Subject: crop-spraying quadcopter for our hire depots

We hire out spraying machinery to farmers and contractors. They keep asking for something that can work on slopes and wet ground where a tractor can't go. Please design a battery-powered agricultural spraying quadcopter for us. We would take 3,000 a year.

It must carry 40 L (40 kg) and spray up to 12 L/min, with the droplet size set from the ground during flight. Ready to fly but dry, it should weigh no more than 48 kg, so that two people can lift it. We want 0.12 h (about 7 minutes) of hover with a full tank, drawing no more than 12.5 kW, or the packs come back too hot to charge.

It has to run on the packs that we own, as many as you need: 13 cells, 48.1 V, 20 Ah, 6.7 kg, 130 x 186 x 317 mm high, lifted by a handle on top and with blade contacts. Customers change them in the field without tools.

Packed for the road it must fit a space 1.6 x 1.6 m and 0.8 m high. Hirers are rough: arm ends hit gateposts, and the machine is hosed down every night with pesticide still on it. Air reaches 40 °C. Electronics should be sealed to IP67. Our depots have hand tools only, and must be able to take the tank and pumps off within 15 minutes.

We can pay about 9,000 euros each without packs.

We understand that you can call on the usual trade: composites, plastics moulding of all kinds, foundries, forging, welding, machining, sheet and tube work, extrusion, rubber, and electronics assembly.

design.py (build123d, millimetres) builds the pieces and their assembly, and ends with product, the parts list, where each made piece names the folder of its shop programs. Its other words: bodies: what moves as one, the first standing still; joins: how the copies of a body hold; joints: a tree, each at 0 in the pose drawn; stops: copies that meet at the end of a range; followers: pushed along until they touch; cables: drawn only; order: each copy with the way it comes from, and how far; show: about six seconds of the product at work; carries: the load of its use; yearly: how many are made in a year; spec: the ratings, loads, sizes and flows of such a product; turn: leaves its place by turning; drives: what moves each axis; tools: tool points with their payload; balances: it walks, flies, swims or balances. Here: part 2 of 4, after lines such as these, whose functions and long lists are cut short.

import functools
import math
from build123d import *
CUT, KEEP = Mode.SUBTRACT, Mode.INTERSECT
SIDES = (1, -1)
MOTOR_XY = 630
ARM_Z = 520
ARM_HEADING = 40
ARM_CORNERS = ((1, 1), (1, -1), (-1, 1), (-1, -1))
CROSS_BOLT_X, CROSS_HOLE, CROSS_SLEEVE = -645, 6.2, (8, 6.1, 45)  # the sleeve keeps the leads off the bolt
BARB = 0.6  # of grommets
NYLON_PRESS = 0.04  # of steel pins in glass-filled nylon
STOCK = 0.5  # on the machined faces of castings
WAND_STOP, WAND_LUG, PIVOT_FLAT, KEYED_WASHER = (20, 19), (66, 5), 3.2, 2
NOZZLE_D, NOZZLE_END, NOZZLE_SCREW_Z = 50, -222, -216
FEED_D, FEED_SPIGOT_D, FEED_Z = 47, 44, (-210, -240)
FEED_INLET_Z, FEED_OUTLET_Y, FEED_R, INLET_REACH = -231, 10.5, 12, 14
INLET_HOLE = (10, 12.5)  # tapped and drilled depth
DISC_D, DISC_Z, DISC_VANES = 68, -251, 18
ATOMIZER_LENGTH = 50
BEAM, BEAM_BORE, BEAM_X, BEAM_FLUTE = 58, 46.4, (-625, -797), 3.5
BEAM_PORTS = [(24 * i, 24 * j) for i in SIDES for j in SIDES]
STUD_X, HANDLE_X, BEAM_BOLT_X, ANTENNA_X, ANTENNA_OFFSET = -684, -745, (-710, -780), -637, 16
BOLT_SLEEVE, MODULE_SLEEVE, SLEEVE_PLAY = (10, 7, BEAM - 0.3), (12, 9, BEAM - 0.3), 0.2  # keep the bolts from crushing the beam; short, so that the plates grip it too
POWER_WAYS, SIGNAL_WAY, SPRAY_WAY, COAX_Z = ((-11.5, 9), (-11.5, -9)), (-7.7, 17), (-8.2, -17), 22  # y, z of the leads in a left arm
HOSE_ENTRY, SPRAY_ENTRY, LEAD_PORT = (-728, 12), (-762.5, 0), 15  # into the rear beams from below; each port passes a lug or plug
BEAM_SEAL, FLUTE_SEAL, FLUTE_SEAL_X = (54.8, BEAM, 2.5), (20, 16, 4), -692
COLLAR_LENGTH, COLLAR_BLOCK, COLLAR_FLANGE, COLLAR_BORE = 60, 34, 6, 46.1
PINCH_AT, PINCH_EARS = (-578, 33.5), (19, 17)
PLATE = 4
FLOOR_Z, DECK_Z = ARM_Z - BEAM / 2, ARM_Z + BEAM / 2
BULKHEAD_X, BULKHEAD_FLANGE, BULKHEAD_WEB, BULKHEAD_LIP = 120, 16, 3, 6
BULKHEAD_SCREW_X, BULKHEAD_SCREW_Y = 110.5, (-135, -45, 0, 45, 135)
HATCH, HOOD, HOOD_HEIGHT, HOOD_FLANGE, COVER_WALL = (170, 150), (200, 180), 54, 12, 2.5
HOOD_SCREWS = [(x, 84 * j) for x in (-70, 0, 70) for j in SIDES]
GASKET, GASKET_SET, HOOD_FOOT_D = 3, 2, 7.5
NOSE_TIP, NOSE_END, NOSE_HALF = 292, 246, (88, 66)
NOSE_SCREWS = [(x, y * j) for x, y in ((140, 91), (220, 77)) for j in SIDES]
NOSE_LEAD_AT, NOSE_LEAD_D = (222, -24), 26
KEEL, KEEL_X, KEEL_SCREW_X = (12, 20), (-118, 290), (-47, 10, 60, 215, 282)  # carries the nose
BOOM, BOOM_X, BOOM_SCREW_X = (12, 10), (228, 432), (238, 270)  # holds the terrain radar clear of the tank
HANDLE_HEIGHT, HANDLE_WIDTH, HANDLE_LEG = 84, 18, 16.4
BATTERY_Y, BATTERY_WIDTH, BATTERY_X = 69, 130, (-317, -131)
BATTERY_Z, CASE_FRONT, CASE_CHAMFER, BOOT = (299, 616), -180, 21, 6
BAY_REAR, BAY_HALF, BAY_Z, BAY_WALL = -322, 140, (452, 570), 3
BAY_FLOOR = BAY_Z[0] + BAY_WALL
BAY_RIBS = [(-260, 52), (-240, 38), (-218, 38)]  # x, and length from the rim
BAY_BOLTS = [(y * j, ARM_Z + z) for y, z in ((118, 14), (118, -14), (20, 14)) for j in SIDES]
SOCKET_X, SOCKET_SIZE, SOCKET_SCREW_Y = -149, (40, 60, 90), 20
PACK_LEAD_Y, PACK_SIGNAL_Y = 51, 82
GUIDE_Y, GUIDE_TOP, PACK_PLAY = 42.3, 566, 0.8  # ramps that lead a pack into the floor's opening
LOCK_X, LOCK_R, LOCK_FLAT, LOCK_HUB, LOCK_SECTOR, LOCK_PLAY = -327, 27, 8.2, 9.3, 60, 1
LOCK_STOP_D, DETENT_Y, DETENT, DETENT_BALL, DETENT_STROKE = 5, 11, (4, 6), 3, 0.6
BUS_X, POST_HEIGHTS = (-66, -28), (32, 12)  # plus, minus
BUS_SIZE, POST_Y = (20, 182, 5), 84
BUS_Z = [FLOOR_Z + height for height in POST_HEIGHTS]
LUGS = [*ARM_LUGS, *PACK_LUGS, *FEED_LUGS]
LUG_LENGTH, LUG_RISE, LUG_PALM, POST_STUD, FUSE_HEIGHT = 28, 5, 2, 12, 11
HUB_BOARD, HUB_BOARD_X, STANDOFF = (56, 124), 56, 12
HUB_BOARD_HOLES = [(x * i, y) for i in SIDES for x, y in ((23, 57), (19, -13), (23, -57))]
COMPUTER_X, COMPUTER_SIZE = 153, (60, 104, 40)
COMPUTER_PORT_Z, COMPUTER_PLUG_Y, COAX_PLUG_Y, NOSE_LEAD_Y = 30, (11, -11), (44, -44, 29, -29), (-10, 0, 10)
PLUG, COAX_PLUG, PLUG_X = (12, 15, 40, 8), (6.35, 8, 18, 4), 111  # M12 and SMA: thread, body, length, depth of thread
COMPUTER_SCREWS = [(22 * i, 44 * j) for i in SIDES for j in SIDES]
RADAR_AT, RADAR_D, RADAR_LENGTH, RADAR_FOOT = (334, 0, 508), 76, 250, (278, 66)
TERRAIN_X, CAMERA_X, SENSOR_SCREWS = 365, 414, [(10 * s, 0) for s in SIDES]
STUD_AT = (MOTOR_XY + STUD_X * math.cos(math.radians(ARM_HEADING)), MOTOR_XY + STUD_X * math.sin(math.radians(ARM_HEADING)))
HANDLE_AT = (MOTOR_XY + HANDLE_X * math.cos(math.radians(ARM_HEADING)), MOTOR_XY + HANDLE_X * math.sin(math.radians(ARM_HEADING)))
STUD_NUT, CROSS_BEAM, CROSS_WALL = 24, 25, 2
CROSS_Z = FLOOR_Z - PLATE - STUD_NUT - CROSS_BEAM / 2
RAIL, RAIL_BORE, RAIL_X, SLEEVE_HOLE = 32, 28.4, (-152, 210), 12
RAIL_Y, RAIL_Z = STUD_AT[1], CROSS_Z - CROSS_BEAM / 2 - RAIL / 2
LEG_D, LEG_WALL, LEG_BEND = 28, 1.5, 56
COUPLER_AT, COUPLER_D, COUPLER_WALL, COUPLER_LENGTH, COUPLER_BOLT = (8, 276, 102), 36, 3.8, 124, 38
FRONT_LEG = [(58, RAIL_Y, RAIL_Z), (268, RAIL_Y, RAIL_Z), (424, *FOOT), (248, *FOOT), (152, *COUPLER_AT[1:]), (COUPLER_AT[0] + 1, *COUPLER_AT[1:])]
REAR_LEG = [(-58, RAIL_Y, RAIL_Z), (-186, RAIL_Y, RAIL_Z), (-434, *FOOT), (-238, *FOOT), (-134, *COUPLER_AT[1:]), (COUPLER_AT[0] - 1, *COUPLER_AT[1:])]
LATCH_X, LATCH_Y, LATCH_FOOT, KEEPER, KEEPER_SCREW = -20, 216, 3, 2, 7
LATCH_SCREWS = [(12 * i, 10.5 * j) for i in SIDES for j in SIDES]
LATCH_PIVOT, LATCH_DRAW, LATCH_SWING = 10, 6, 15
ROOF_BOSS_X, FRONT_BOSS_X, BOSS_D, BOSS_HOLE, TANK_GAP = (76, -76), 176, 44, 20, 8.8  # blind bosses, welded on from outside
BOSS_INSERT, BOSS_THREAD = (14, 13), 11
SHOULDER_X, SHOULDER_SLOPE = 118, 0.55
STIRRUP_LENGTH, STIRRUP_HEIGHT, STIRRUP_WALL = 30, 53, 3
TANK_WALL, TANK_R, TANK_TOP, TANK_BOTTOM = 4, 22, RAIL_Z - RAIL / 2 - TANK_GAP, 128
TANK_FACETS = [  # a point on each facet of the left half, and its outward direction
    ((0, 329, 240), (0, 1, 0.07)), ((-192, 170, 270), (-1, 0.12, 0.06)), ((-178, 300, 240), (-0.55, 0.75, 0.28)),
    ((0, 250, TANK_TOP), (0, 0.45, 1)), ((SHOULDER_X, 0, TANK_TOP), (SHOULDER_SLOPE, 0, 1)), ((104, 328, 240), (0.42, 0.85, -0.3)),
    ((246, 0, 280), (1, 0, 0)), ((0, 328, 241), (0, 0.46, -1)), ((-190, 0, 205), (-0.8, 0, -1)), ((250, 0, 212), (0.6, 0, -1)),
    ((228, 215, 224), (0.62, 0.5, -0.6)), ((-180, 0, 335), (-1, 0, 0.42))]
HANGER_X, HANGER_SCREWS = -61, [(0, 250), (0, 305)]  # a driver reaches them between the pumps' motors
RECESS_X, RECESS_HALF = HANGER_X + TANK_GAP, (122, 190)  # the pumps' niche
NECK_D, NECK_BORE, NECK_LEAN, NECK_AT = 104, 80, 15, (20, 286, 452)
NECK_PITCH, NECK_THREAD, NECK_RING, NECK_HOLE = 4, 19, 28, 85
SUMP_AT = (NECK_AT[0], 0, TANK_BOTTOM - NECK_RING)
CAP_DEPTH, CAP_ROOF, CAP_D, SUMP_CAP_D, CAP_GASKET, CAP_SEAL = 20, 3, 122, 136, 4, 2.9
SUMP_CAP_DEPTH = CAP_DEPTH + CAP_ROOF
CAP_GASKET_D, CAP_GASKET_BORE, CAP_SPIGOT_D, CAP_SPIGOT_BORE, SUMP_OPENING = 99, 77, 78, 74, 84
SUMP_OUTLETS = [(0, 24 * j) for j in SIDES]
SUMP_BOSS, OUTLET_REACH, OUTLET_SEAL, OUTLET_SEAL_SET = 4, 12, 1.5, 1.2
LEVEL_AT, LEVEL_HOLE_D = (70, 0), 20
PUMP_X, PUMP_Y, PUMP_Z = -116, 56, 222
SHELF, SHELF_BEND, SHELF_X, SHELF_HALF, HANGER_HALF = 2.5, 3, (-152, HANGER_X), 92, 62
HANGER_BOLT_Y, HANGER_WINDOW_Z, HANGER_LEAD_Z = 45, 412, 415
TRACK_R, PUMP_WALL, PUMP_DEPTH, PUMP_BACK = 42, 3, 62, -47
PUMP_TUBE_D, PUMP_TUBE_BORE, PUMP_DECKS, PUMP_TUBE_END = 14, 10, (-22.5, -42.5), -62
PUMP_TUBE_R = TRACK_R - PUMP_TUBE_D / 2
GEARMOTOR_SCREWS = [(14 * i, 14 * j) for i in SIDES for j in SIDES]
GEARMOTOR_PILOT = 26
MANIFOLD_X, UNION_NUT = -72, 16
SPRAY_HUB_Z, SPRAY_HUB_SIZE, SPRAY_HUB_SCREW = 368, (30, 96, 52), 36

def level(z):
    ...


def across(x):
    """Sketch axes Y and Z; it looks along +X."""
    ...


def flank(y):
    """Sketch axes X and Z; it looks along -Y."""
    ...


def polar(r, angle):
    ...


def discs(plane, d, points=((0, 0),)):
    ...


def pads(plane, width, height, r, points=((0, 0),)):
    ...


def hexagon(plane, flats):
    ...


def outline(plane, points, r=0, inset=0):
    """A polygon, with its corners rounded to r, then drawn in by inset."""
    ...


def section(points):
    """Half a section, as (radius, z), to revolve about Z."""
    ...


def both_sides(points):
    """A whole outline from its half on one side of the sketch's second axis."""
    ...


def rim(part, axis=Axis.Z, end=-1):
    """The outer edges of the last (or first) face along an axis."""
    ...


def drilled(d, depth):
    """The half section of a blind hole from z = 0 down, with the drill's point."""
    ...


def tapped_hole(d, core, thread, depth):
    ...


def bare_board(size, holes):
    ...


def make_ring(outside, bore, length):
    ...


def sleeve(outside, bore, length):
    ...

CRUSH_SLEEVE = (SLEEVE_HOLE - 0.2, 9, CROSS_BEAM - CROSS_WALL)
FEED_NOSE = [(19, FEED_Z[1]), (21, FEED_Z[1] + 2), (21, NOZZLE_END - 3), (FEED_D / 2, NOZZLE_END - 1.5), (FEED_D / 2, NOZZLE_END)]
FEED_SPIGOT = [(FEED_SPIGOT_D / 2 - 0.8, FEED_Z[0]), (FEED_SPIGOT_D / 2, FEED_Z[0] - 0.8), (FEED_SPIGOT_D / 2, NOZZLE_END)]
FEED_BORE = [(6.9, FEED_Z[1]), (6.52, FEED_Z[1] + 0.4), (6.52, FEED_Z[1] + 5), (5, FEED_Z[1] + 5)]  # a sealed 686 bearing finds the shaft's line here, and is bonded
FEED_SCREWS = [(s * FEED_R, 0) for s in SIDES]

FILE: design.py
def make_feed_cover():
    """Carries the atomizer's motor, and leads the liquid from the side onto the disc."""
    inlet, outlet, screw_hole = tapped_hole(8, 6.8, *INLET_HOLE), drilled(5, FEED_INLET_Z - FEED_Z[1]), tapped_hole(3, 2.5, 9, 12)
    with BuildPart() as cover:
        revolve(section([*FEED_NOSE, *FEED_SPIGOT[::-1], (5, FEED_Z[0]), *FEED_BORE[::-1]]))
        extrude(discs(level(FEED_Z[0]), 3.4, FEED_SCREWS), FEED_Z[1] - FEED_Z[0], mode=CUT)
        with Locations(*[Pos(0, j * FEED_SPIGOT_D / 2, NOZZLE_SCREW_Z) * Rot(-90 * j, 0, 0) for j in SIDES]):
            add(screw_hole, mode=CUT)
        with Locations(Pos(0, 21, FEED_INLET_Z) * Rot(-90, 0, 0)):
            add(inlet, mode=CUT)
        revolve(Pos(0, FEED_OUTLET_Y, FEED_Z[1]) * Rot(180, 0, 0) * outlet, Axis((0, FEED_OUTLET_Y, 0), (0, 0, 1)), mode=CUT)
    return cover.part


def flatted(plane, d, flat):
    """A shaft's section with one flat, so far from the axis."""
    with BuildSketch(plane) as sketch:
        Circle(d / 2)
        with Locations((flat + d / 2, 0)):
            Rectangle(d, d, mode=CUT)
    return sketch.sketch


def make_atomizer_disc():
    r = DISC_D / 2
    with BuildPart() as disc:
        revolve(section([(0, 0), (20, 0), (r, 4.5), (r, 6), (r - 1.5, 6), (19.7, 2), (5.6, 2), (5.4, 9), (0, 9)]))
        extrude(pads(level(6), 14, 1.2, 0, [Rot(0, 0, 360 * k / DISC_VANES) * Pos(25, 0) for k in range(DISC_VANES)]), -4.2)
        revolve(section([(20, 0), (r, 0), (r, 4.5)]), mode=CUT)
        extrude(flatted(level(9), 6.18, 2.59), -7, taper=0.55, mode=CUT)
        extrude(discs(level(0), 3.4), 2, mode=CUT)
    return disc.part


def make_atomizer_motor():
    with BuildPart() as motor:
        extrude(discs(level(0), 32), ATOMIZER_LENGTH)
        chamfer(rim(motor), 2)
        extrude(discs(level(0), 9.95), -2)  # pilot
        extrude(discs(level(-2), 6.1), 22, mode=CUT)
        extrude(discs(level(0), 3, FEED_SCREWS), 6, mode=CUT)
    return motor.part


def make_atomizer_shaft():
    tip = DISC_Z + 2 - FEED_Z[0]
    with BuildPart() as shaft:
        extrude(flatted(level(tip), 6, 2.5), 7.5)
        extrude(discs(level(tip + 7.5), 6), 12.4 - tip)  # 6 j5, a light push into the 686 bearing
        extrude(discs(level(tip), 3), 8, mode=CUT)
    return shaft.part


def make_pivot_bolt():
    blank = make_hex_bolt(60)
    with BuildPart() as bolt:
        add(blank)
        extrude(pads(level(-60), 2, 8, 0, [(PIVOT_FLAT + 1, 0)]), 18, mode=CUT)
    return bolt.part


def make_keyed_washer():
    """Turns with the bolt, so that a wand which is pushed aside can't unscrew its knob."""
    with BuildPart() as washer:
        extrude(discs(level(0), 22), KEYED_WASHER)
        extrude(flatted(level(0), 8.1, PIVOT_FLAT + 0.05), KEYED_WASHER, mode=CUT)
    return washer.part


def make_clamp_knob():
    with BuildPart() as knob:
        extrude(discs(level(0), 46), 4)
        fillet(rim(knob), 2)
        extrude(discs(level(0), 16), 14, taper=3)
        extrude(pads(level(0), 7, 36, 3), 15, taper=3)
        extrude(discs(level(0), 8), 12, mode=CUT)
    return knob.part


def make_elbow(thread, length, flats, bore, reach):
    """A swivel elbow: its thread points to -z, the hose's union nut to +x."""
    with BuildPart() as elbow:
        extrude(discs(level(0), thread), -length)
        extrude(hexagon(level(0), flats), 3)
        extrude(discs(level(0), thread + 2.5), reach + 6)
        extrude(discs(across(0), 9, [(0, reach)]), 12)
        extrude(hexagon(across(12).shift_origin((12, 0, reach)), UNION_NUT), 12)
        extrude(discs(level(-length), bore + 0.5), length + reach + 3.5, mode=CUT)
        extrude(discs(across(0), bore, [(0, reach)]), 24, mode=CUT)
    return elbow.part


# Centre frame

ARMS = [Pos(i * MOTOR_XY, j * MOTOR_XY, ARM_Z) * Rot(0, 0, j * (ARM_HEADING if i > 0 else 180 - ARM_HEADING)) for i, j in ARM_CORNERS]
ANTENNA_SIDES = (-1, 1, 1, -1)  # each post stands to the inboard side of its screw


def in_plan(arm, x, y=0):
    point = (arm * Pos(x, y)).position
    return point.X, point.Y


def beam_section():
    with BuildSketch() as voids:
        Rectangle(BEAM - 4, BEAM - 4)
        Circle(BEAM_BORE / 2 + 1.6, mode=CUT)
        Rectangle(BEAM, 20, mode=CUT)
        Rectangle(20, BEAM, mode=CUT)
        with Locations(*BEAM_PORTS):
            Rectangle(8.4, 8.4, mode=CUT)
        fillet(voids.vertices(), 0.8)
    with BuildSketch() as sketch:
        RectangleRounded(BEAM, BEAM, 3)
        Circle(BEAM_BORE / 2, mode=CUT)
        add(voids.sketch, mode=CUT)
        with Locations(*[(s * BEAM / 2, 0) for s in SIDES]):
            RectangleRounded(2 * BEAM_FLUTE, 16, 1, mode=CUT)  # flutes along the sides
        with Locations(*BEAM_PORTS):
            Circle(2.1, mode=CUT)
    return sketch.sketch


BEAM_ENTRIES = [SPRAY_ENTRY, *((HOSE_ENTRY[0], j * HOSE_ENTRY[1]) for j in SIDES)]
ENTRY_HOLE, BEAM_LEAD_IN = (LEAD_PORT + 2, 20), (48, 0.2)  # drill and depth


def blind_hole(d, depth):
    with BuildPart() as hole:
        revolve(drilled(d, depth))
    return hole.part


def make_root_beam():
    (outer, inner), entry, lead_in = BEAM_X, blind_hole(*ENTRY_HOLE), blind_hole(*BEAM_LEAD_IN)
    with BuildPart() as beam:
        extrude(across(inner) * beam_section(), outer - inner)
        extrude(discs(across(outer), 5, BEAM_PORTS), -13, mode=CUT)
        extrude(discs(flank(0), CROSS_HOLE, [(CROSS_BOLT_X, 0)]), BEAM, both=True, mode=CUT)
        extrude(discs(level(0), BOLT_SLEEVE[0] + SLEEVE_PLAY, [(x, 0) for x in (*BEAM_BOLT_X, HANDLE_X)]), BEAM, both=True, mode=CUT)
        extrude(discs(level(0), MODULE_SLEEVE[0] + SLEEVE_PLAY, [(STUD_X, 0)]), BEAM, both=True, mode=CUT)
        with Locations(*[Pos(x, y, -BEAM / 2) * Rot(180, 0, 0) for x, y in BEAM_ENTRIES]):
            add(entry, mode=CUT)
        with Locations(Pos(outer, 0, 0) * Rot(0, 90, 0)):
            add(lead_in, mode=CUT)
        extrude(discs(level(0), 4, [(ANTENNA_X, 0)]), BEAM, mode=CUT)
        extrude(discs(level(BEAM / 2), 5, [(ANTENNA_X, s * ANTENNA_OFFSET) for s in SIDES]), -4, mode=CUT)
    return beam.part


def make_bolt_sleeve():
    return make_ring(*BOLT_SLEEVE)


def make_module_sleeve():
    return make_ring(*MODULE_SLEEVE)


BEAM_SEAL_HOLES = [(8.5, POWER_WAYS), (4, [SIGNAL_WAY]), (2, [(s * ANTENNA_OFFSET, COAX_Z) for s in SIDES])]


def make_beam_seal():
    """Shuts the beam's inner mouth, and holds the leads off its sawn edge; lugs and plugs stretch through."""
    with BuildPart() as seal:
        extrude(pads(level(0), *BEAM_SEAL[:2], 1), BEAM_SEAL[2])
        for d, points in BEAM_SEAL_HOLES:
            extrude(discs(level(0), d, points), BEAM_SEAL[2], mode=CUT)
    return seal.part


def make_flute_seal():
    """Fills the beam's flute where the bulkhead meets it."""
    with BuildPart() as seal:
        extrude(pads(level(0), *FLUTE_SEAL[:2], 1), FLUTE_SEAL[2])
    return seal.part


def root_collar_casting():
    back, length = BEAM_X[0] - STOCK, COLLAR_LENGTH + STOCK
    with BuildPart() as collar:
        revolve(outline(level(0), [(back, 0), (back, 28.8), (back + length - 1.5, 27.8), (back + length, 26.5), (back + length, 0)]), Axis.X)
        extrude(pads(across(back), 60, 60, 8), 4, taper=2)
        extrude(discs(across(back), 18, BEAM_PORTS), COLLAR_BLOCK, taper=1)
        extrude(pads(across(back), *PINCH_EARS, 3, [(PINCH_AT[1] - 2, 0)]), length - 3, taper=0.7)
        extrude(discs(across(back + length), COLLAR_BORE + 1.6), -3, taper=30, mode=CUT)
        extrude(discs(across(back + length), COLLAR_BORE - 0.6), -length, taper=0.7, mode=CUT)
        extrude(pads(across(back + length), 36, 4.4, 0, [(PINCH_AT[1], 0)]), -length, taper=0.7, mode=CUT)  # the slit
        extrude(discs(across(back + length), 11.6, BEAM_PORTS), COLLAR_FLANGE - COLLAR_LENGTH, taper=1, mode=CUT)
        extrude(discs(across(BEAM_X[0] + COLLAR_FLANGE), 6, BEAM_PORTS), -COLLAR_FLANGE - STOCK, taper=2, mode=CUT)
    return collar.part


def make_root_collar():
    """Pinched on the tube, which centres it, before its flange is screwed to the beam."""
    casting = root_collar_casting()
    with BuildPart() as collar:
        add(casting)
        split(bisect_by=across(BEAM_X[0]), keep=Keep.TOP)
        extrude(discs(across(BEAM_X[0]), COLLAR_BORE), COLLAR_LENGTH, mode=CUT)
        extrude(discs(level(0), 5.5, [PINCH_AT]), 10, both=True, mode=CUT)
    return collar.part


def plate_outline(floor):
    """Deck and floor cover the four beams; the floor also has the nose, and a ledge for each latch."""
    with BuildSketch() as sketch:
        half = [(0, LATCH_Y - 16)] if floor else [(0, in_plan(ARMS[0], BEAM_X[1], BEAM / 2)[1] + 8)]
        corner = in_plan(ARMS[0], BEAM_X[0] - 1, BEAM / 2)
        slope = math.tan(math.radians(ARM_HEADING))
        inner = in_plan(ARMS[0], BEAM_X[0] - 1, -BEAM / 2)
        quarter = [(corner[0] - (corner[1] - half[0][1]) / slope, half[0][1]), corner, inner, (BULKHEAD_X, inner[1] - (inner[0] - BULKHEAD_X) * slope)]
        nose = [(BULKHEAD_X, NOSE_HALF[0] + 14), (NOSE_END, NOSE_HALF[1] + 14), (NOSE_TIP, NOSE_HALF[1] + 14)] if floor else []
        left = [*((-x, y) for x, y in quarter[::-1]), *quarter, *nose]
        Polygon(*[(x, -y) for x, y in left], *left[::-1], align=None)
        fillet(sketch.vertices(), 3)
    return sketch.sketch


PLATE_HOLES = [
    (6.6, [in_plan(arm, x) for arm in ARMS for x in (*BEAM_BOLT_X, HANDLE_X)]),
    (9, [in_plan(arm, STUD_X) for arm in ARMS]),
    (4.5, [(i * BULKHEAD_SCREW_X, y) for i in SIDES for y in BULKHEAD_SCREW_Y])]
KEEL_SCREWS = [(x, 0) for x in KEEL_SCREW_X]
UNIT_SCREWS = [*((COMPUTER_X + x, y) for x, y in COMPUTER_SCREWS), *((RADAR_FOOT[0], j * RADAR_FOOT[1]) for j in SIDES)]
STANDOFFS = [(HUB_BOARD_X + x, y) for x, y in HUB_BOARD_HOLES]
POSTS = [(x, j * POST_Y) for x in BUS_X for j in SIDES]
KEEPER_SCREWS = [(LATCH_X + s * KEEPER_SCREW, j * RAIL_Y) for j in SIDES for s in SIDES]
HOSE_PORTS = [in_plan(arm, HOSE_ENTRY[0], j * HOSE_ENTRY[1]) for arm, j in zip(ARMS[2:], SIDES)]
SPRAY_PORTS = [(14, -38), (14, -18), (14, 24)]  # plus, minus, bus
FLOOR_PORTS = [*SPRAY_PORTS, *(in_plan(arm, *SPRAY_ENTRY) for arm in ARMS[2:])]


def floor_plate_blank():
    holes = [*PLATE_HOLES, (4.5, KEEL_SCREWS + UNIT_SCREWS), (3.4, STANDOFFS), (5.5, POSTS), (LEAD_PORT, HOSE_PORTS + FLOOR_PORTS), (NOSE_LEAD_D, [NOSE_LEAD_AT])]
    with BuildPart() as plate:
        extrude(plate_outline(True), PLATE)
        for d, points in holes:
            extrude(discs(level(0), d, points), PLATE, mode=CUT)
    return plate.part


def make_floor_plate():
    blank = floor_plate_blank()
    with BuildPart() as plate:
        add(blank)
        extrude(discs(level(0), 4, NOSE_SCREWS + KEEPER_SCREWS), PLATE, mode=CUT)
    return plate.part


KEEL_TAP = (12, 14)  # tapped and drilled depth
BOOM_HOLES = [*BOOM_SCREW_X, *(middle + x for middle in (TERRAIN_X, CAMERA_X) for x, _ in SENSOR_SCREWS)]


def make_keel():
    """Under both bulkheads and out to the nose, whose first mode it lifts to twice the rotors' top speed."""
    (width, height), hole = KEEL, tapped_hole(4, 3.3, *KEEL_TAP)
    with BuildPart() as keel:
        extrude(pads(across(KEEL_X[0]), width, height, 0, [(0, -height / 2)]), KEEL_X[1] - KEEL_X[0])
        extrude(discs(level(0), 4.5, [(i * BULKHEAD_SCREW_X, 0) for i in SIDES]), -height, mode=CUT)
        with Locations(*[Pos(x, 0, 0) for x in KEEL_SCREW_X], *[Pos(x, 0, -height) * Rot(180, 0, 0) for x in BOOM_SCREW_X]):
            add(hole, mode=CUT)
    return keel.part


def make_sensor_boom():
    width, height = BOOM
    with BuildPart() as boom:
        extrude(pads(across(BOOM_X[0]), width, height, 0, [(0, -height / 2)]), BOOM_X[1] - BOOM_X[0])
        extrude(discs(level(0), 4.5, [(x, 0) for x in BOOM_HOLES]), -height, mode=CUT)
    return boom.part


def deck_plate_blank():
    holes = [*PLATE_HOLES, (4.5, [in_plan(arm, ANTENNA_X) for arm in ARMS]), (8, [in_plan(arm, ANTENNA_X, s * ANTENNA_OFFSET) for arm, s in zip(ARMS, ANTENNA_SIDES)])]
    with BuildPart() as plate:
        extrude(plate_outline(False), PLATE)
        extrude(pads(level(0), *HATCH, 16), PLATE, mode=CUT)
        for d, points in holes:
            extrude(discs(level(0), d, points), PLATE, mode=CUT)
    return plate.part


def make_deck_plate():
    blank = deck_plate_blank()
    with BuildPart() as plate:
        add(blank)
        extrude(discs(level(0), 4, HOOD_SCREWS), PLATE, mode=CUT)
    return plate.part


BULKHEAD_HALF = 163.5
BULKHEAD_SECTION = [(0, -BEAM / 2), (0, BEAM / 2), (-BULKHEAD_FLANGE, BEAM / 2), (-BULKHEAD_FLANGE, BEAM / 2 - BULKHEAD_LIP), (-BULKHEAD_WEB, BEAM / 2 - BULKHEAD_LIP),
                    (-BULKHEAD_WEB, BULKHEAD_LIP - BEAM / 2), (-BULKHEAD_FLANGE, BULKHEAD_LIP - BEAM / 2), (-BULKHEAD_FLANGE, -BEAM / 2)]
PACK_LEADS = [(j * PACK_LEAD_Y, z + BUS_SIZE[2] + LUG_RISE) for j in SIDES for z in BUS_Z]
PACK_SIGNALS = [(j * PACK_SIGNAL_Y, ARM_Z - 12) for j in SIDES]
REAR_HOLES = [(6.6, BAY_BOLTS), (LEAD_PORT, PACK_LEADS + PACK_SIGNALS)]
BAY_HOLES = [(6.8, BAY_BOLTS), (LEAD_PORT + 2, PACK_LEADS + PACK_SIGNALS)]
COMPUTER_PORTS, COAX_PORTS = ([(y, FLOOR_Z + COMPUTER_PORT_Z) for y in places] for places in (COMPUTER_PLUG_Y, COAX_PLUG_Y))
FRONT_HOLES = [(LEAD_PORT, COMPUTER_PORTS), (9, COAX_PORTS)]


def bulkhead(holes):
    """A channel, mitred to the beams; its web's outer face lies on x = 0."""
    mitre = 20 * math.tan(math.radians(ARM_HEADING))
    with BuildPart() as channel:
        extrude(outline(flank(0), BULKHEAD_SECTION, 0.5), BULKHEAD_HALF, both=True)
        extrude(outline(level(0), [(0, -BULKHEAD_HALF), (0, BULKHEAD_HALF), (-20, BULKHEAD_HALF - mitre), (-20, mitre - BULKHEAD_HALF)]), BEAM, both=True, mode=KEEP)
        extrude(discs(level(0), 4, [(BULKHEAD_SCREW_X - BULKHEAD_X, y) for y in BULKHEAD_SCREW_Y]), BEAM, both=True, mode=CUT)
        for d, points in holes:
            extrude(discs(across(0), d, [(y, z - ARM_Z) for y, z in points]), -BULKHEAD_WEB, mode=CUT)
    return channel.part


def make_front_bulkhead():
    return bulkhead(FRONT_HOLES)


def make_rear_bulkhead():
    return bulkhead(REAR_HOLES)


def hood_body(inset):
    with BuildPart() as body:
        extrude(pads(level(0), *(size - 2 * HOOD_FLANGE - 2 * inset for size in HOOD), 24 - inset), HOOD_HEIGHT - inset, taper=8)
        fillet(rim(body), 12 - inset)
    return body.part


def make_hood():
    outside, room = hood_body(0), hood_body(COVER_WALL)
    with BuildPart() as hood:
        extrude(pads(level(0), *HOOD, 22), COVER_WALL, taper=2)
        add(outside)
        add(room, mode=CUT)
        extrude(discs(level(0), HOOD_FOOT_D, HOOD_SCREWS), -GASKET_SET, taper=2)  # feet that set the gasket's squeeze
        extrude(discs(level(0), 4.4, HOOD_SCREWS), COVER_WALL, both=True, mode=CUT)
    return hood.part


def make_hood_gasket():
    with BuildPart() as gasket:
        extrude(pads(level(0), *HOOD, 22), GASKET)
        extrude(pads(level(0), *HATCH, 16), GASKET, mode=CUT)
        extrude(discs(level(0), HOOD_FOOT_D + 0.5, HOOD_SCREWS), GASKET, mode=CUT)
    return gasket.part


def nose_plan(inset):
    back, (wide, narrow) = BULKHEAD_X - 60, NOSE_HALF
    flare = wide + 60 * (wide - narrow) / (NOSE_END - BULKHEAD_X)
    return outline(level(0), [(back, -flare), (NOSE_END, -narrow), (NOSE_END, narrow), (back, flare)], 30, inset)


def nose_body(inset):
    with BuildPart() as body:
        extrude(nose_plan(inset), BEAM + PLATE - inset, taper=8)
        fillet(rim(body), 16 - inset)
    return body.part


def make_nose_cowl():
    outside, room = nose_body(0), nose_body(COVER_WALL)
    with BuildPart() as cowl:
        extrude(nose_plan(-HOOD_FLANGE), COVER_WALL, taper=2)
        add(outside)
        add(room, mode=CUT)
        split(bisect_by=Plane((BULKHEAD_X + 0.2, 0, 0), z_dir=(1, 0, -0.015)), keep=Keep.TOP)
        extrude(discs(level(0), 4.5, NOSE_SCREWS), COVER_WALL, mode=CUT)
    return cowl.part


def make_handle():
    """An arch of I section, steep at the back and raked in front, with a brass insert in each foot."""
    foot, top, half = HANDLE_AT[0], HANDLE_HEIGHT, HANDLE_LEG / 2
    arch = [(-foot - half, -10), (-foot - half, top - 15), (-foot + 7, top), (26, top - 4), (foot + half, 46), (foot + half, -10),
            (foot - half, -10), (foot - half, 38), (19, top - 21), (-foot + half, top - 19), (-foot + half, -10)]
    groove = [(x, max(z, 0)) for x, z in arch]
    with BuildPart() as handle:
        extrude(outline(flank(0), arch, 7), HANDLE_WIDTH / 2, both=True, taper=2)
        fillet([*rim(handle, Axis.Y), *rim(handle, Axis.Y, 0)], 2)
        split(bisect_by=level(0), keep=Keep.TOP)
        for j in SIDES:
            extrude(outline(flank(j * HANDLE_WIDTH / 2), groove, 5, 3), j * (HANDLE_WIDTH / 2 - 1.6), taper=2, mode=CUT)
        extrude(discs(level(0), 13, [(s * foot, 0) for s in SIDES]), 19.5)
        extrude(discs(level(0), 7, [(s * foot, 0) for s in SIDES]), 17, mode=CUT)
    return handle.part


def make_antenna(d, height):
    """A post on a foot with one screw; the post stands on +y."""
    with BuildPart() as antenna:
        extrude(discs(level(0), d, [(0, ANTENNA_OFFSET)]), height, taper=0.5)
        fillet(rim(antenna), 2)
        loft([pads(level(1), d + 11, d + 0.6, d / 2 - 0.5, [(0, ANTENNA_OFFSET)]), pads(level(20), d - 1, d - 1, d / 2 - 1, [(0, ANTENNA_OFFSET)])])
        extrude(pads(level(0), 23, ANTENNA_OFFSET + 20, 8, [(0, ANTENNA_OFFSET / 2 + 2.5)]), 3.5)
        extrude(discs(level(0), 4.5), 3.5, mode=CUT)
    return antenna.part


# Batteries

def case_plan(z, grow=0, y=0):
    rear, front, half, c = BATTERY_X[0] + 2 - grow, CASE_FRONT + grow, BATTERY_WIDTH / 2 - 2 + grow, CASE_CHAMFER
    side = [(rear, half - c), (rear + c, half), (front - c / 2, half), (front, half - c / 2)]
    return outline(level(z), [*((u, y + v) for u, v in side), *((u, y - v) for u, v in side[::-1])], 4)


def pack_guides():
    """Two ramps ahead of each pack, and wedges along its sides."""
    foot, wall = CASE_FRONT + PACK_PLAY, -BULKHEAD_X - 1
    ramp = [(wall, BAY_FLOOR), (foot, BAY_FLOOR), (foot + 0.6, BAY_FLOOR + 50), (foot + 13, GUIDE_TOP), (wall, GUIDE_TOP)]
    outer, inner = (BATTERY_Y + s * (BATTERY_WIDTH / 2 + 0.5) for s in SIDES)
    with BuildPart() as guides:
        for y in (j * BATTERY_Y + s * GUIDE_Y for j in SIDES for s in SIDES):
            extrude(outline(across(wall), [(y + u, z) for u, z in both_sides([(1.8, BAY_FLOOR), (0.75, GUIDE_TOP)])]), foot - wall)
        extrude(outline(flank(0), ramp), BAY_HALF, both=True, mode=KEEP)
        for x in (-280, -205):
            extrude(outline(across(x), both_sides([(inner, BAY_FLOOR), (0.9, GUIDE_TOP)])), 2.5)
            for j in SIDES:
                extrude(outline(across(x), [(j * outer, BAY_FLOOR), (j * (outer + 2.7), BAY_FLOOR), (j * (outer + 2.7), GUIDE_TOP)]), 2.5)
    return guides.part

def make_battery_bay():
    bottom, top = BAY_Z
    length, height = -BULKHEAD_X - BAY_REAR, top - bottom
    guides = pack_guides()
    with BuildSketch(level(top)) as well:
        with Locations((BAY_REAR + length / 2, 0)):
            Rectangle(length - 2 * BAY_WALL, 2 * (BAY_HALF - BAY_WALL))
        fillet(well.vertices().group_by(Axis.X)[0], 9)
    with BuildPart() as skirts:
        extrude(pads(level(bottom), length - 16, 3.4, 0, [(BAY_REAR + length / 2 + 4, j * (BAY_HALF - 2.9)) for j in SIDES]), -40, taper=0.6)
        extrude(outline(flank(0), [(BAY_REAR + 14, bottom), (-195, bottom - 37), (-135, bottom - 37), (-128, bottom)]), BAY_HALF, both=True, mode=KEEP)
    with BuildPart() as bay:
        extrude(pads(level(top), 60, 92, 12, [(BAY_REAR - 6, 0)]), -34, taper=1)  # grip
        extrude(pads(level(top - 34), 52, 84, 8, [(BAY_REAR - 6, 0)]), 34, taper=0.6, mode=CUT)
        extrude(pads(level(top), 26, 104, 8, [(BAY_REAR, 0)]), -height, taper=0.6)  # spine that carries the lock
        extrude(pads(level(bottom), 20, 98, 5, [(BAY_REAR, 0)]), height - BAY_WALL, taper=0.6, mode=CUT)
        extrude(discs(level(top), 13.5, [(LOCK_X, 0)]), -14.5, taper=1)
        extrude(discs(level(top), 11, [(LOCK_X, DETENT_Y)]), -8.5, taper=1)
        extrude(discs(level(top), LOCK_STOP_D, [(LOCK_X, -(LOCK_FLAT + LOCK_STOP_D / 2) / math.cos(math.radians(LOCK_SECTOR)))]), 3, taper=1)  # stops the lock, shut and open
        extrude(pads(level(top), length + 20, 2 * BAY_HALF, 12, [(BAY_REAR + length / 2 + 10, 0)]), -height, taper=0.6)
        split(bisect_by=across(-BULKHEAD_X), keep=Keep.BOTTOM)
        for x, reach in BAY_RIBS:
            extrude(pads(level(top), 3.2, 8, 0, [(x, j * (BAY_HALF - 0.5)) for j in SIDES]), -reach, taper=0.6)
        extrude(well.sketch, BAY_WALL - height, taper=0.6, mode=CUT)
        extrude(outline(across(BAY_REAR + 2), both_sides([(2.2, BAY_FLOOR), (1.05, top)])), length - 4)  # wall between the packs
        add(skirts.part)
        add(guides)
        for j in SIDES:
            extrude(case_plan(bottom, PACK_PLAY, j * BATTERY_Y), BAY_WALL, mode=CUT)
        extrude(discs(level(bottom), 4.5, [(SOCKET_X, j * BATTERY_Y + s * SOCKET_SCREW_Y) for j in SIDES for s in SIDES]), BAY_WALL, mode=CUT)
        extrude(discs(level(top), 7, [(LOCK_X, 0)]), -12, mode=CUT)
        extrude(discs(level(top), DETENT[0] - NYLON_PRESS, [(LOCK_X, DETENT_Y)]), -DETENT[1], mode=CUT)
        for d, points in BAY_HOLES:
            extrude(discs(across(-BULKHEAD_X), d, points), -6, taper=1, mode=CUT)
    return bay.part


def make_battery_lock():
    """A sector that turns over the shoulders of both packs."""
    with BuildPart() as lock:
        extrude(discs(level(0), 2 * LOCK_R), 3)
        for angle in (LOCK_SECTOR - 90, 0, 90 - LOCK_SECTOR):
            split(bisect_by=Plane.YZ.rotated((0, 0, angle)).offset(-LOCK_FLAT), keep=Keep.TOP)
        extrude(discs(level(0), 16), LOCK_HUB, taper=1)
        extrude(pads(level(0), 16, 3.6, 1.5, [Rot(0, 0, a) * Pos(17.5, 0) for a in (-LOCK_SECTOR, 0, LOCK_SECTOR)]), 15, taper=1.5)
        extrude(discs(level(LOCK_HUB), 8.45), -LOCK_HUB, taper=0.7, mode=CUT)
        with Locations(*[(0, j * DETENT_Y) for j in SIDES]):
            Cone(1.45, 0.2, 0.72, align=(Align.CENTER, Align.CENTER, Align.MIN), mode=CUT)  # the detent's seats, shut and open
    return lock.part


def make_detent_body():
    with BuildPart() as body:
        extrude(discs(level(0), DETENT[0]), -DETENT[1])
        extrude(discs(level(0), DETENT_BALL + 0.1), -DETENT_BALL - 0.2, mode=CUT)
        revolve(section([(1.25, 0), (1.6, 0), (1.6, -0.45)]))  # the lip that keeps the ball in
    return body.part


def make_detent_ball():
    with BuildPart() as ball:
        Sphere(DETENT_BALL / 2)
    return ball.part


def make_battery_case():
    """The pack's perforated cell case, which the charger cools with water."""
    rear, half, bottom = BATTERY_X[0] + 2, BATTERY_WIDTH / 2 - 2, BATTERY_Z[0]
    rows = [bottom + 36 + 15 * k for k in range(8)]
    with BuildPart() as case:
        extrude(case_plan(bottom + BOOT), BAY_FLOOR - bottom - BOOT)
        extrude(pads(across(rear), 6, 8, 0, [(y, z) for y in (-30, -10, 10, 30) for z in rows]), 6, mode=CUT)
        for j in SIDES:
            extrude(pads(flank(j * half), 7, 9, 0, [(x, z) for x in (-282, -258, -204) for z in rows]), 6 * j, mode=CUT)
        extrude(boot_corners(), 32, mode=CUT)
    return case.part


def boot_corners():
    x, y = BATTERY_X[0] + 2 + CASE_CHAMFER / 2, BATTERY_WIDTH / 2 - 2 - CASE_CHAMFER / 2
    return pads(level(BATTERY_Z[0]), 10, 22, 0, [Pos(x, j * y) * Rot(0, 0, -45 * j) for j in SIDES])


def make_battery_boot():
    with BuildPart() as boot:
        extrude(boot_corners(), 32)
        extrude(case_plan(BATTERY_Z[0] + BOOT), 32, mode=KEEP)
        loft([case_plan(BATTERY_Z[0], -3), case_plan(BATTERY_Z[0] + BOOT)])  # lead-in
    return boot.part


def make_battery_head():
    (rear, front), top, shoulder = BATTERY_X, BATTERY_Z[1], BAY_Z[1] - LOCK_PLAY
    middle = (rear + front) / 2
    with BuildPart() as head:
        extrude(pads(level(BAY_FLOOR), front - rear, BATTERY_WIDTH, 10, [(middle, 0)]), shoulder - BAY_FLOOR)
        extrude(pads(level(shoulder), front - rear - 26, BATTERY_WIDTH - 8, 14, [(middle + 8, 0)]), 14, taper=25)
        extrude(outline(flank(0), [(rear + 22, shoulder), (rear + 28, top), (front - 28, top), (front - 16, shoulder)], 5), 17, both=True)  # carrying handle
        extrude(pads(level(shoulder), 24, BATTERY_WIDTH - 22, 8, [(rear + 34, 0)]), 34, taper=4)  # covers beside the handle
        extrude(pads(flank(0), 104, 24, 8, [(middle, top - 23)]), 18, both=True, mode=CUT)
        extrude(discs(level(shoulder + 14), 14, [(middle - 40, -38)]), 2)  # power button
        extrude(pads(level(BAY_FLOOR), SOCKET_SIZE[0] + 11, SOCKET_SIZE[1] + 1, 0, [(SOCKET_X + 5, 0)]), SOCKET_SIZE[2] + 0.5, mode=CUT)
        extrude(pads(level(BAY_FLOOR), 22.4, 3, 0, [(SOCKET_X, 15 * s) for s in SIDES]), SOCKET_SIZE[2] + 17, mode=CUT)
        extrude(pads(across(CASE_FRONT - 0.5), 5.6, 2 * (GUIDE_TOP + 1 - BAY_FLOOR), 0, [(s * GUIDE_Y, BAY_FLOOR) for s in SIDES]), -CASE_FRONT, mode=CUT)  # slots for the bay's ramps
    return head.part


def make_battery_socket():
    with BuildPart() as socket:
        extrude(pads(level(0), *SOCKET_SIZE[:2], 4), SOCKET_SIZE[2])
        chamfer(rim(socket), 2)
        extrude(pads(level(0), 22, 3, 0, [(0, 15 * s) for s in SIDES]), SOCKET_SIZE[2] + 16)  # blade contacts
        extrude(discs(level(0), 4, [(0, s * SOCKET_SCREW_Y) for s in SIDES]), 10, mode=CUT)
    return socket.part


# Power bus and avionics

def make_busbar():
    """The two bars lie side by side, so that each screw is open from above; they are insulated but for the lugs' seats."""
    with BuildPart() as bar:
        extrude(pads(level(0), *BUS_SIZE[:2], 0), BUS_SIZE[2])
        extrude(discs(level(0), 5, [(0, y) for y, _ in LUGS]), BUS_SIZE[2], mode=CUT)
        extrude(discs(level(0), 5.5, [(0, j * POST_Y) for j in SIDES]), BUS_SIZE[2], mode=CUT)
    return bar.part


def make_insulator(height):
    with BuildPart() as post:
        extrude(hexagon(level(0), 14), height)
        extrude(discs(level(height), 5), POST_STUD)
        extrude(discs(level(0), 5), 7, mode=CUT)
    return post.part


def make_terminal_fuse():
    """Lies between bar and lug; its sleeve keeps the screw off the lug."""
    with BuildPart() as fuse:
        extrude(pads(level(0), 20, 20, 3), FUSE_HEIGHT)
        extrude(discs(level(FUSE_HEIGHT), 6.4), LUG_PALM - 0.2)
        extrude(discs(level(0), 5.2), FUSE_HEIGHT + LUG_PALM, mode=CUT)
    return fuse.part


def make_cable_lug(palm, barrel, eye=5.3):
    with BuildPart() as lug:
        extrude(pads(level(0), 22, palm, 4, [(5, 0)]), LUG_PALM)
        extrude(discs(across(12), barrel, [(0, LUG_RISE)]), LUG_LENGTH - 12)
        extrude(discs(level(0), eye), LUG_PALM, mode=CUT)
    return lug.part


def make_hub_board():
    return bare_board(HUB_BOARD, HUB_BOARD_HOLES)


def make_plug(thread, d, length, depth):
    """A sealed cable plug, from the mouth of its coupling nut along +z."""
    with BuildPart() as plug:
        revolve(section([(thread / 2, 0), (d / 2, 0), (d / 2, 0.35 * length), (0.44 * d, 0.35 * length), (0.44 * d, 0.7 * length), (0.3 * d, length), (0, length), (0, depth), (thread / 2, depth)]))
    return plug.part


def make_flight_computer():
    """Its rear sockets stand through the bulkhead, and are plugged from the hatch."""
    length, width, height = COMPUTER_SIZE
    reach = COMPUTER_X - length / 2 - PLUG_X
    with BuildPart() as unit:
        extrude(pads(level(0), length, width, 6), height)
        chamfer(rim(unit), 2)
        extrude(pads(level(height), length - 14, 4, 0, [(0, 9 * k) for k in range(-4, 5)]), -3, mode=CUT)
        extrude(discs(across(-length / 2), PLUG[0], [(y, COMPUTER_PORT_Z) for y in COMPUTER_PLUG_Y]), -reach - PLUG[3])  # keyed M12 sockets
        extrude(discs(across(-length / 2), COAX_PLUG[0], [(y, COMPUTER_PORT_Z) for y in COAX_PLUG_Y]), -reach - COAX_PLUG[3])  # SMA sockets
        extrude(discs(across(length / 2), 8, [(y, COMPUTER_PORT_Z) for y in NOSE_LEAD_Y]), 4)
        extrude(discs(level(0), 4, COMPUTER_SCREWS), 10, mode=CUT)
    return unit.part


def make_forward_radar():
    foot_x, foot_z = RADAR_FOOT[0] - RADAR_AT[0], FLOOR_Z - RADAR_AT[2]
    with BuildPart() as radar:
        extrude(discs(flank(0), RADAR_D), RADAR_LENGTH / 2, both=True)
        fillet(radar.edges().filter_by(GeomType.CIRCLE), 26)
        extrude(pads(level(foot_z), 44, 22, 5, [(foot_x + 12, j * RADAR_FOOT[1]) for j in SIDES]), 24, taper=4)
        extrude(discs(level(foot_z), 4, [(foot_x, j * RADAR_FOOT[1]) for j in SIDES]), 10, mode=CUT)
    return radar.part


def make_terrain_radar():
    with BuildPart() as radar:
        extrude(pads(level(0), 42, 50, 6), -24, taper=3)
        fillet(rim(radar, end=0), 3)
        extrude(discs(level(0), 4, SENSOR_SCREWS), -10, mode=CUT)
    return radar.part


def make_camera():
    sight = Plane((4, 0, -20), z_dir=(1, 0, -0.6))
    with BuildPart() as camera:
        extrude(pads(level(0), 36, 42, 6), -34, taper=3)
        fillet(rim(camera, end=0), 3)
        extrude(discs(sight, 20), 26)
        extrude(discs(sight.offset(26), 15), -2, mode=CUT)
        extrude(discs(level(0), 4, SENSOR_SCREWS), -10, mode=CUT)
    return camera.part


def make_grommet(hole, bore, wall, lip=2):
    r = hole / 2
    with BuildPart() as grommet:
        revolve(section([(bore / 2, -1.5), (r, -1.5), (r + BARB, 0), (r, 0), (r, wall), (r + lip, wall), (r + lip, wall + 2), (bore / 2, wall + 2)]))
    return grommet.part


def make_oval_grommet(slot, wall):
    def grown(z, by):
        return pads(level(z), slot[0] + 2 * by, slot[1] + 2 * by, slot[2] + by)

    with BuildPart() as grommet:
        extrude(grown(0, 0), wall)
        extrude(grown(0, BARB), -1.5, taper=20)
        extrude(grown(wall, 1.2), 1.5)
        extrude(grown(-1.5, -1.3), wall + 3, mode=CUT)
    return grommet.part


# Spray module

RAIL_HOLE, RAIL_HOLE_X = 8.5, (STUD_AT[0], -STUD_AT[0], *ROOF_BOSS_X)
CROSS_HOLES = [(9, (RAIL_Y, -RAIL_Y)), (6.6, (HANGER_BOLT_Y, -HANGER_BOLT_Y))]
CROSS_HALF = 206


def rail_section():
    with BuildSketch() as sketch:
        RectangleRounded(RAIL, RAIL, 3)
        Circle(RAIL_BORE / 2, mode=CUT)
    return sketch.sketch


def make_side_rail():
    rear, front = RAIL_X
    with BuildPart() as rail:
        extrude(across(rear) * rail_section(), front - rear)
        extrude(discs(level(0), RAIL_HOLE, [(x, 0) for x in RAIL_HOLE_X]), RAIL, both=True, mode=CUT)
        extrude(discs(flank(0), 6.6, [(STIRRUP_X, 0)]), RAIL, both=True, mode=CUT)
        extrude(discs(level(0), 4, [(LATCH_X + x, y) for x, y in LATCH_SCREWS]), RAIL, mode=CUT)
    return rail.part


def make_crush_sleeve():
    """Takes the module bolt's squeeze through the cross beam."""
    return sleeve(*CRUSH_SLEEVE)


def make_cross_beam():
    with BuildPart() as beam:
        extrude(pads(flank(0), CROSS_BEAM, CROSS_BEAM, 3), CROSS_HALF, both=True)
        extrude(pads(flank(0), CROSS_BEAM - 2 * CROSS_WALL, CROSS_BEAM - 2 * CROSS_WALL, 3 - CROSS_WALL), CROSS_HALF, both=True, mode=CUT)
        for d, places in CROSS_HOLES:
            extrude(discs(level(0), d, [(0, y) for y in places]), CROSS_BEAM, both=True, mode=CUT)
        extrude(discs(level(0), SLEEVE_HOLE, [(0, y) for y in CROSS_HOLES[0][1]]), -CROSS_BEAM, mode=CUT)
        extrude(discs(level(0), 11, [(0, y) for y in CROSS_HOLES[-1][1]]), CROSS_BEAM, mode=CUT)  # the bracket's bolts go in through these
    return beam.part


def leg_corners(front, side):
    return [Vector(x, side * y, z) for x, y, z in (FRONT_LEG if front else REAR_LEG)]


def leg_holes(front, side):
    """Upright cross holes, as (diameter, point on the tube's axis)."""
    way, end = 1 if front else -1, leg_corners(front, side)[0]
    in_rail = [(RAIL_HOLE, (x, side * RAIL_Y, RAIL_Z)) for x in RAIL_HOLE_X if (x - end.X) * way > 0]
    return [*in_rail, (6.6, (COUPLER_AT[0] + way * COUPLER_BOLT, side * COUPLER_AT[1], COUPLER_AT[2]))]


def leg(front, side):
    corners = leg_corners(front, side)
    with BuildPart() as tube:
        with BuildLine() as path:
            start = corners[0]
            for before, corner, after in zip(corners, corners[1:], corners[2:]):
                into, out = (corner - before).normalized(), (after - corner).normalized()
                reach = LEG_BEND * math.tan(math.radians(into.get_angle(out) / 2))
                Line(start, corner - into * reach)
                start = corner + out * reach
                TangentArc(corner - into * reach, start, tangent=into)
            Line(start, corners[-1])
        with BuildSketch(Plane(corners[0], x_dir=(0, 1, 0), z_dir=corners[1] - corners[0])):
            Circle(LEG_D / 2)
            Circle(LEG_D / 2 - LEG_WALL, mode=CUT)
        sweep(path=path.wire())
        for d, (x, y, z) in leg_holes(front, side):
            extrude(discs(level(z), d, [(x, y)]), LEG_D, both=True, mode=CUT)
        if front:
            extrude(discs(flank(side * RAIL_Y), 6.6, [(STIRRUP_X, RAIL_Z)]), LEG_D, both=True, mode=CUT)
    return tube.part


def make_front_left_leg():
    return leg(True, 1)


def make_front_right_leg():
    return leg(True, -1)


def make_rear_left_leg():
    return leg(False, 1)


def make_rear_right_leg():
    return leg(False, -1)


def make_leg_coupler():
    with BuildPart() as coupler:
        extrude(discs(across(0), COUPLER_D), COUPLER_LENGTH / 2, both=True)
        extrude(discs(across(0), COUPLER_D - 2 * COUPLER_WALL), COUPLER_LENGTH / 2, both=True, mode=CUT)
        extrude(discs(level(0), 6.6, [(s * COUPLER_BOLT, 0) for s in SIDES]), COUPLER_D, both=True, mode=CUT)
    return coupler.part


def make_latch_body():
    """A rotary draw latch on the rail's top; y runs outward from the rail's middle. Half a turn of its wing lifts the bail off the keeper."""
    reach = LATCH_Y - RAIL_Y
    with BuildPart() as latch:
        extrude(outline(across(0), [(-RAIL / 2, 0), (reach + 6, 0), (reach + 6, 22), (-RAIL / 2, 14)], 2), 20, both=True)
        extrude(pads(across(0), 5.2, LATCH_DRAW + 5, 2.5, [(reach, LATCH_PIVOT + LATCH_DRAW / 2)]), 20, both=True, mode=CUT)
        extrude(pads(flank(reach + 6), 30, 14, 6, [(0, LATCH_PIVOT)]), -1.5)  # the wing, folded flat
        extrude(discs(flank(reach + 6), 9, [(0, LATCH_PIVOT)]), -3)
        extrude(discs(level(0), 4.5, LATCH_SCREWS), LATCH_FOOT, mode=CUT)
        extrude(discs(level(LATCH_FOOT), 8.5, LATCH_SCREWS), 20, mode=CUT)
    return latch.part


def make_latch_bail():
    height = FLOOR_Z + KEEPER + 2.5 - RAIL_Z - RAIL / 2 - LATCH_PIVOT
    with BuildPart() as bail:
        loop = pads(flank(LATCH_Y - RAIL_Y), 54, height, 6, [(0, LATCH_PIVOT + height / 2)]).wire()
        sweep(discs(Plane(loop @ 0, z_dir=loop % 0), 5), path=loop)
    return bail.part


def make_latch_keeper():
    hook = LATCH_Y - RAIL_Y + 2.6
    with BuildPart() as keeper:
        extrude(outline(across(0), [(-7, 0), (hook + KEEPER, 0), (hook + KEEPER, 7), (hook, 7), (hook, KEEPER), (-7, KEEPER)], 0.8), 13, both=True)
        extrude(discs(level(0), 4.5, [(s * KEEPER_SCREW, 0) for s in SIDES]), KEEPER, mode=CUT)
    return keeper.part


NECKS = [Pos(NECK_AT[0], j * NECK_AT[1], NECK_AT[2]) * Rot(-j * NECK_LEAN, 0, 0) for j in SIDES]
SUMP = Pos(*SUMP_AT) * Rot(180, 0, 0)
SHOULDER_ANGLE = math.degrees(math.atan(SHOULDER_SLOPE))
ROOF_BOSSES = [Pos(x, j * RAIL_Y, TANK_TOP) for x in ROOF_BOSS_X for j in SIDES]
FRONT_BOSSES = [Pos(FRONT_BOSS_X, j * RAIL_Y, TANK_TOP - SHOULDER_SLOPE * (FRONT_BOSS_X - SHOULDER_X)) * Rot(0, SHOULDER_ANGLE, 0) for j in SIDES]
NICHE_BOSSES = [Pos(RECESS_X, y, z) * Rot(0, -90, 0) for y, z in HANGER_SCREWS]
TANK_BOSSES = ROOF_BOSSES + FRONT_BOSSES + NICHE_BOSSES
STIRRUPS = [place * Pos(0, 0, TANK_GAP) for place in FRONT_BOSSES]
STIRRUP_X = STIRRUPS[0].position.X
STIRRUP_EYE = polar(RAIL_Z - STIRRUPS[0].position.Z, 90 + SHOULDER_ANGLE)
STIRRUP_HALF = RAIL / 2 + 0.1 + STIRRUP_WALL
STIRRUP_SECTION = both_sides([(STIRRUP_HALF, 0), (STIRRUP_HALF, STIRRUP_HEIGHT), (STIRRUP_HALF - STIRRUP_WALL, STIRRUP_HEIGHT), (STIRRUP_HALF - STIRRUP_WALL, STIRRUP_WALL)])


@functools.cache
def tank_body(inset):
    """The tank's outside, or its room when drawn in by the wall."""
    with BuildPart() as body:
        extrude(pads(level(TANK_BOTTOM + TANK_R), 700, 800, 0), TANK_TOP - TANK_BOTTOM - 2 * TANK_R)
        for (x, y, z), (u, v, w) in TANK_FACETS:
            for j in SIDES if v else (1,):
                split(bisect_by=Plane((x, j * y, z), z_dir=(u, j * v, w)).offset(-TANK_R), keep=Keep.BOTTOM)
        offset(amount=TANK_R - inset, kind=Kind.ARC)
        niche = [(-290, -RECESS_HALF[1]), (RECESS_X, -RECESS_HALF[0]), (RECESS_X, RECESS_HALF[0]), (-290, RECESS_HALF[1])]
        extrude(outline(level(0), niche, 25, -inset), 2 * TANK_TOP, mode=CUT)
        fillet(body.edges(Select.NEW), 10 - inset)
        for place in NECKS:
            with BuildPart(mode=Mode.PRIVATE) as neck:
                extrude(discs(level(-NECK_RING - inset), NECK_D - 2 * inset), -102)
                fillet(rim(neck), 6 - inset)
            add(place * neck.part)
            fillet(body.edges(Select.NEW), 3 + inset)
    return body.part


def make_tank():
    outside, room = tank_body(0), tank_body(TANK_WALL)
    with BuildPart() as tank:
        add(outside)
        add(room, mode=CUT)
        for place in (*NECKS, SUMP):
            extrude(discs(Plane(place).offset(-NECK_RING), NECK_HOLE), -2 * TANK_WALL, mode=CUT)
        for place in TANK_BOSSES:
            extrude(discs(Plane(place), BOSS_HOLE), -2 * TANK_WALL, mode=CUT)
        extrude(discs(level(TANK_TOP), LEVEL_HOLE_D, [LEVEL_AT]), -2 * TANK_WALL, mode=CUT)
    return tank.part


def make_tank_boss():
    """Closed on the wet side; its flange is spin-welded to the wall."""
    (flats, depth), pilot = BOSS_INSERT, BOSS_HOLE / 2 - 0.1
    with BuildPart() as boss:
        revolve(section([(0, -7), (pilot - 1, -7), (pilot, -6), (pilot, 0), (BOSS_D / 2, 0), (BOSS_D / 2, 3), (13, TANK_GAP), (0, TANK_GAP)]))
        extrude(hexagon(level(TANK_GAP), flats), -depth, mode=CUT)
    return boss.part


def make_tank_insert():
    flats, depth = BOSS_INSERT
    with BuildPart() as insert:
        extrude(hexagon(level(TANK_GAP), flats), -depth)
        extrude(discs(level(TANK_GAP), 8), -BOSS_THREAD, mode=CUT)
    return insert.part


def make_tank_stirrup():
    """Hangs the tank's sloping front from a rail; it is cut on the slant, so that it stands plumb."""
    half, lean = STIRRUP_LENGTH / 2, STIRRUP_HEIGHT * SHOULDER_SLOPE
    with BuildPart() as stirrup:
        extrude(outline(across(0), STIRRUP_SECTION), half + lean, both=True)
        extrude(outline(flank(0), [(-half, 0), (half, 0), (half - lean, STIRRUP_HEIGHT), (-half - lean, STIRRUP_HEIGHT)]), RAIL, both=True, mode=KEEP)
        extrude(discs(flank(0), 6.6, [STIRRUP_EYE]), RAIL, both=True, mode=CUT)
        extrude(discs(level(0), 9), STIRRUP_WALL, mode=CUT)
    return stirrup.part


RING_FOOT = [(NECK_HOLE / 2 - 0.8, -NECK_RING - 3), (NECK_HOLE / 2 - 0.2, -NECK_RING - 2.4), (NECK_HOLE / 2 - 0.2, -NECK_RING), (48, -NECK_RING), (48, -NECK_THREAD), (NECK_D / 2, 2 - NECK_THREAD)]
RING_LIP = [(NECK_D / 2 - 2, 0), (NECK_D / 2, -2)]


def make_neck_ring():
    with BuildPart() as ring:
        revolve(section([(NECK_BORE / 2, RING_FOOT[0][1]), *RING_FOOT, *RING_LIP[::-1], (NECK_BORE / 2, 0)]))
    return ring.part


def screw_cap(flange_d, depth):
    """A ribbed cap, moulded to its thread's core; its seal lies under z = 0."""
    r = NECK_D / 2
    with BuildPart() as cap:
        extrude(discs(level(-depth), NECK_D + 7), depth + CAP_ROOF, taper=1.5)
        fillet(rim(cap), 2.5)
        extrude(discs(level(-depth), flange_d), 3, taper=2)
        ribs = [Rot(0, 0, a) * Pos((flange_d / 2 + r) / 2, 0) for a in range(0, 360, 20)]
        extrude(pads(level(-depth), flange_d / 2 - r - 1.5, 3, 0, ribs), depth - 1, taper=1.5)
        extrude(discs(level(-depth), NECK_D - NECK_PITCH + 0.2), depth, taper=0.55, mode=CUT)
    return cap.part


def gasket_spigot(height):
    """The half section of a ring that the gasket is stretched onto."""
    r, bore = CAP_SPIGOT_D / 2, CAP_SPIGOT_BORE / 2
    return section([(bore, 0), (r, 0), (r - 0.01 * height, -height), (bore + 0.01 * height, -height)])


def filler_cap_moulding():
    blank = screw_cap(CAP_D, CAP_DEPTH)
    with BuildPart() as cap:
        add(blank)
        revolve(gasket_spigot(CAP_SEAL - 0.6))
        extrude(discs(level(0), 8), CAP_ROOF, mode=CUT)  # for the air valve
    return cap.part


def make_filler_cap():
    moulding = filler_cap_moulding()
    with BuildPart() as cap:
        add(moulding)
        extrude(discs(level(-CAP_SEAL), NECK_D), -CAP_DEPTH, mode=CUT)
    return cap.part


def make_outlet_plate():
    """Stands still with its hoses while the sump's ring nut turns, and comes down with the strainer."""
    with BuildPart() as plate:
        extrude(discs(level(0), CAP_GASKET_D), CAP_ROOF, taper=1)
        revolve(gasket_spigot(6.5))
        extrude(discs(level(0), 22, SUMP_OUTLETS), SUMP_BOSS, taper=2)
        extrude(discs(level(SUMP_BOSS), 12.4, SUMP_OUTLETS), -SUMP_BOSS, taper=1, mode=CUT)
    return plate.part


def sump_cap_moulding():
    blank = screw_cap(SUMP_CAP_D, SUMP_CAP_DEPTH)
    with BuildPart() as cap:
        add(blank)
        extrude(discs(level(CAP_ROOF), SUMP_OPENING), -CAP_ROOF, taper=2, mode=CUT)
    return cap.part


def make_sump_cap():
    moulding = sump_cap_moulding()
    with BuildPart() as cap:
        add(moulding)
        extrude(discs(level(-CAP_SEAL), NECK_D), -SUMP_CAP_DEPTH, mode=CUT)
    return cap.part


def make_cap_gasket():
    return make_ring(CAP_GASKET_D, CAP_GASKET_BORE, CAP_GASKET)


def make_air_valve():
    """A duckbill that lets air in as the pumps draw, and no liquid out; its barb snaps under the cap's roof."""
    with BuildPart() as valve:
        revolve(section([(0, -14), (1, -14), (4.7, -CAP_ROOF), (4.1, -CAP_ROOF), (4.1, 0), (7, 0), (6, 2), (2.5, 2), (2.5, -5), (0, -13)]))
    return valve.part


def make_strainer():
    """A mesh cup, pushed into the outlet plate's spigot."""
    r = CAP_SPIGOT_BORE / 2 + 0.05
    # Its mesh is drawn as open windows
    with BuildPart() as strainer:
        revolve(section([(0, -30), (34, -30), (r + 0.06, -6.5), (r, 0), (r - 0.5, 0), (r - 0.4, -6.5), (33.5, -29.4), (0, -29.4)]))
        for angle in range(0, 180, 20):
            extrude(pads(Plane.XZ.rotated((0, 0, angle)), 7, 18, 0, [(0, -16)]), 40, both=True, mode=CUT)
    return strainer.part


def make_level_sensor():
    depth = TANK_TOP - TANK_BOTTOM - 14
    with BuildPart() as sensor:
        revolve(section([(0, -depth), (7, -depth), (7, -10), (7.5, -8), (7, -8), (7, 0), (16, 0), (16, 12), (14, 14), (0, 14)]))  # a barb catches under the seal
    return sensor.part


# Pumps

HANGER_TOP = CROSS_Z - CROSS_BEAM / 2
HANGER_REAR = -STUD_AT[0] - 12
SHELF_HOLES = [(GEARMOTOR_PILOT + 0.3, [(PUMP_X, j * PUMP_Y) for j in SIDES]), (4.5, [(PUMP_X + x, j * PUMP_Y + y) for j in SIDES for x, y in GEARMOTOR_SCREWS])]
HANGER_TAPER = (PUMP_Z + 30, PUMP_Z + 110)
HANGER_WINDOW, HANGER_HOLE = (84, 30, 8), 11  # the window passes the spray supply's plug


def make_pump_bracket():
    rear, front = SHELF_X
    with BuildPart() as bracket:
        with BuildSketch(flank(0)) as bent:
            Polygon((rear, PUMP_Z), (front, PUMP_Z), (front, HANGER_TOP), (HANGER_REAR, HANGER_TOP), (HANGER_REAR, HANGER_TOP - SHELF),
                    (front - SHELF, HANGER_TOP - SHELF), (front - SHELF, PUMP_Z + SHELF), (rear, PUMP_Z + SHELF), align=None)
            inner, outer = bent.vertices().group_by(Axis.X)[-2:]
            fillet(outer, SHELF_BEND + SHELF)
            fillet([v for v in bent.vertices() if abs(v.X - inner[0].X) < 0.01], SHELF_BEND)
        extrude(amount=SHELF_HALF, both=True)
        edge = [(SHELF_HALF, PUMP_Z - 1), (SHELF_HALF, HANGER_TAPER[0]), (HANGER_HALF, HANGER_TAPER[1]), (HANGER_HALF, HANGER_TOP + 1)]
        extrude(outline(across(0), both_sides(edge)), rear - 1, mode=KEEP)
        extrude(pads(across(front), *HANGER_WINDOW, [(0, HANGER_WINDOW_Z)]), -SHELF, mode=CUT)
        extrude(discs(across(front), 4.5, [(j * SPRAY_HUB_SCREW, SPRAY_HUB_Z) for j in SIDES]), -SHELF, mode=CUT)
        extrude(discs(across(front), HANGER_HOLE, HANGER_SCREWS), -SHELF, mode=CUT)
        extrude(discs(level(HANGER_TOP), 6.6, [(-STUD_AT[0], j * HANGER_BOLT_Y) for j in SIDES]), -SHELF, mode=CUT)
        for d, points in SHELF_HOLES:
            extrude(discs(level(PUMP_Z), d, points), SHELF, mode=CUT)
    return bracket.part


def pump_plan(z, r, back):
    """Round in front, where the rollers press; square at the back, where the tubes leave."""
    with BuildSketch(level(z)) as sketch:
        with BuildLine():
            Polyline((0, r), (back, r), (back, -r), (0, -r))
            CenterArc((0, 0), r, -90, 180)
        make_face()
        fillet(sketch.vertices().group_by(Axis.X)[0], 2)
    return sketch.sketch


def tube_slots():
    r = PUMP_TUBE_D / 2
    with BuildPart() as slots:
        with BuildSketch(across(PUMP_BACK - 1)):
            for y in (PUMP_TUBE_R, -PUMP_TUBE_R):
                with BuildLine():
                    arch = CenterArc((y, PUMP_DECKS[0]), r, 1, 178)
                    Polyline(arch @ 1, (y - r - 0.5, -PUMP_DEPTH), (y + r + 0.5, -PUMP_DEPTH), arch @ 0)
                make_face()
        extrude(amount=PUMP_WALL + 4)
    return slots.part
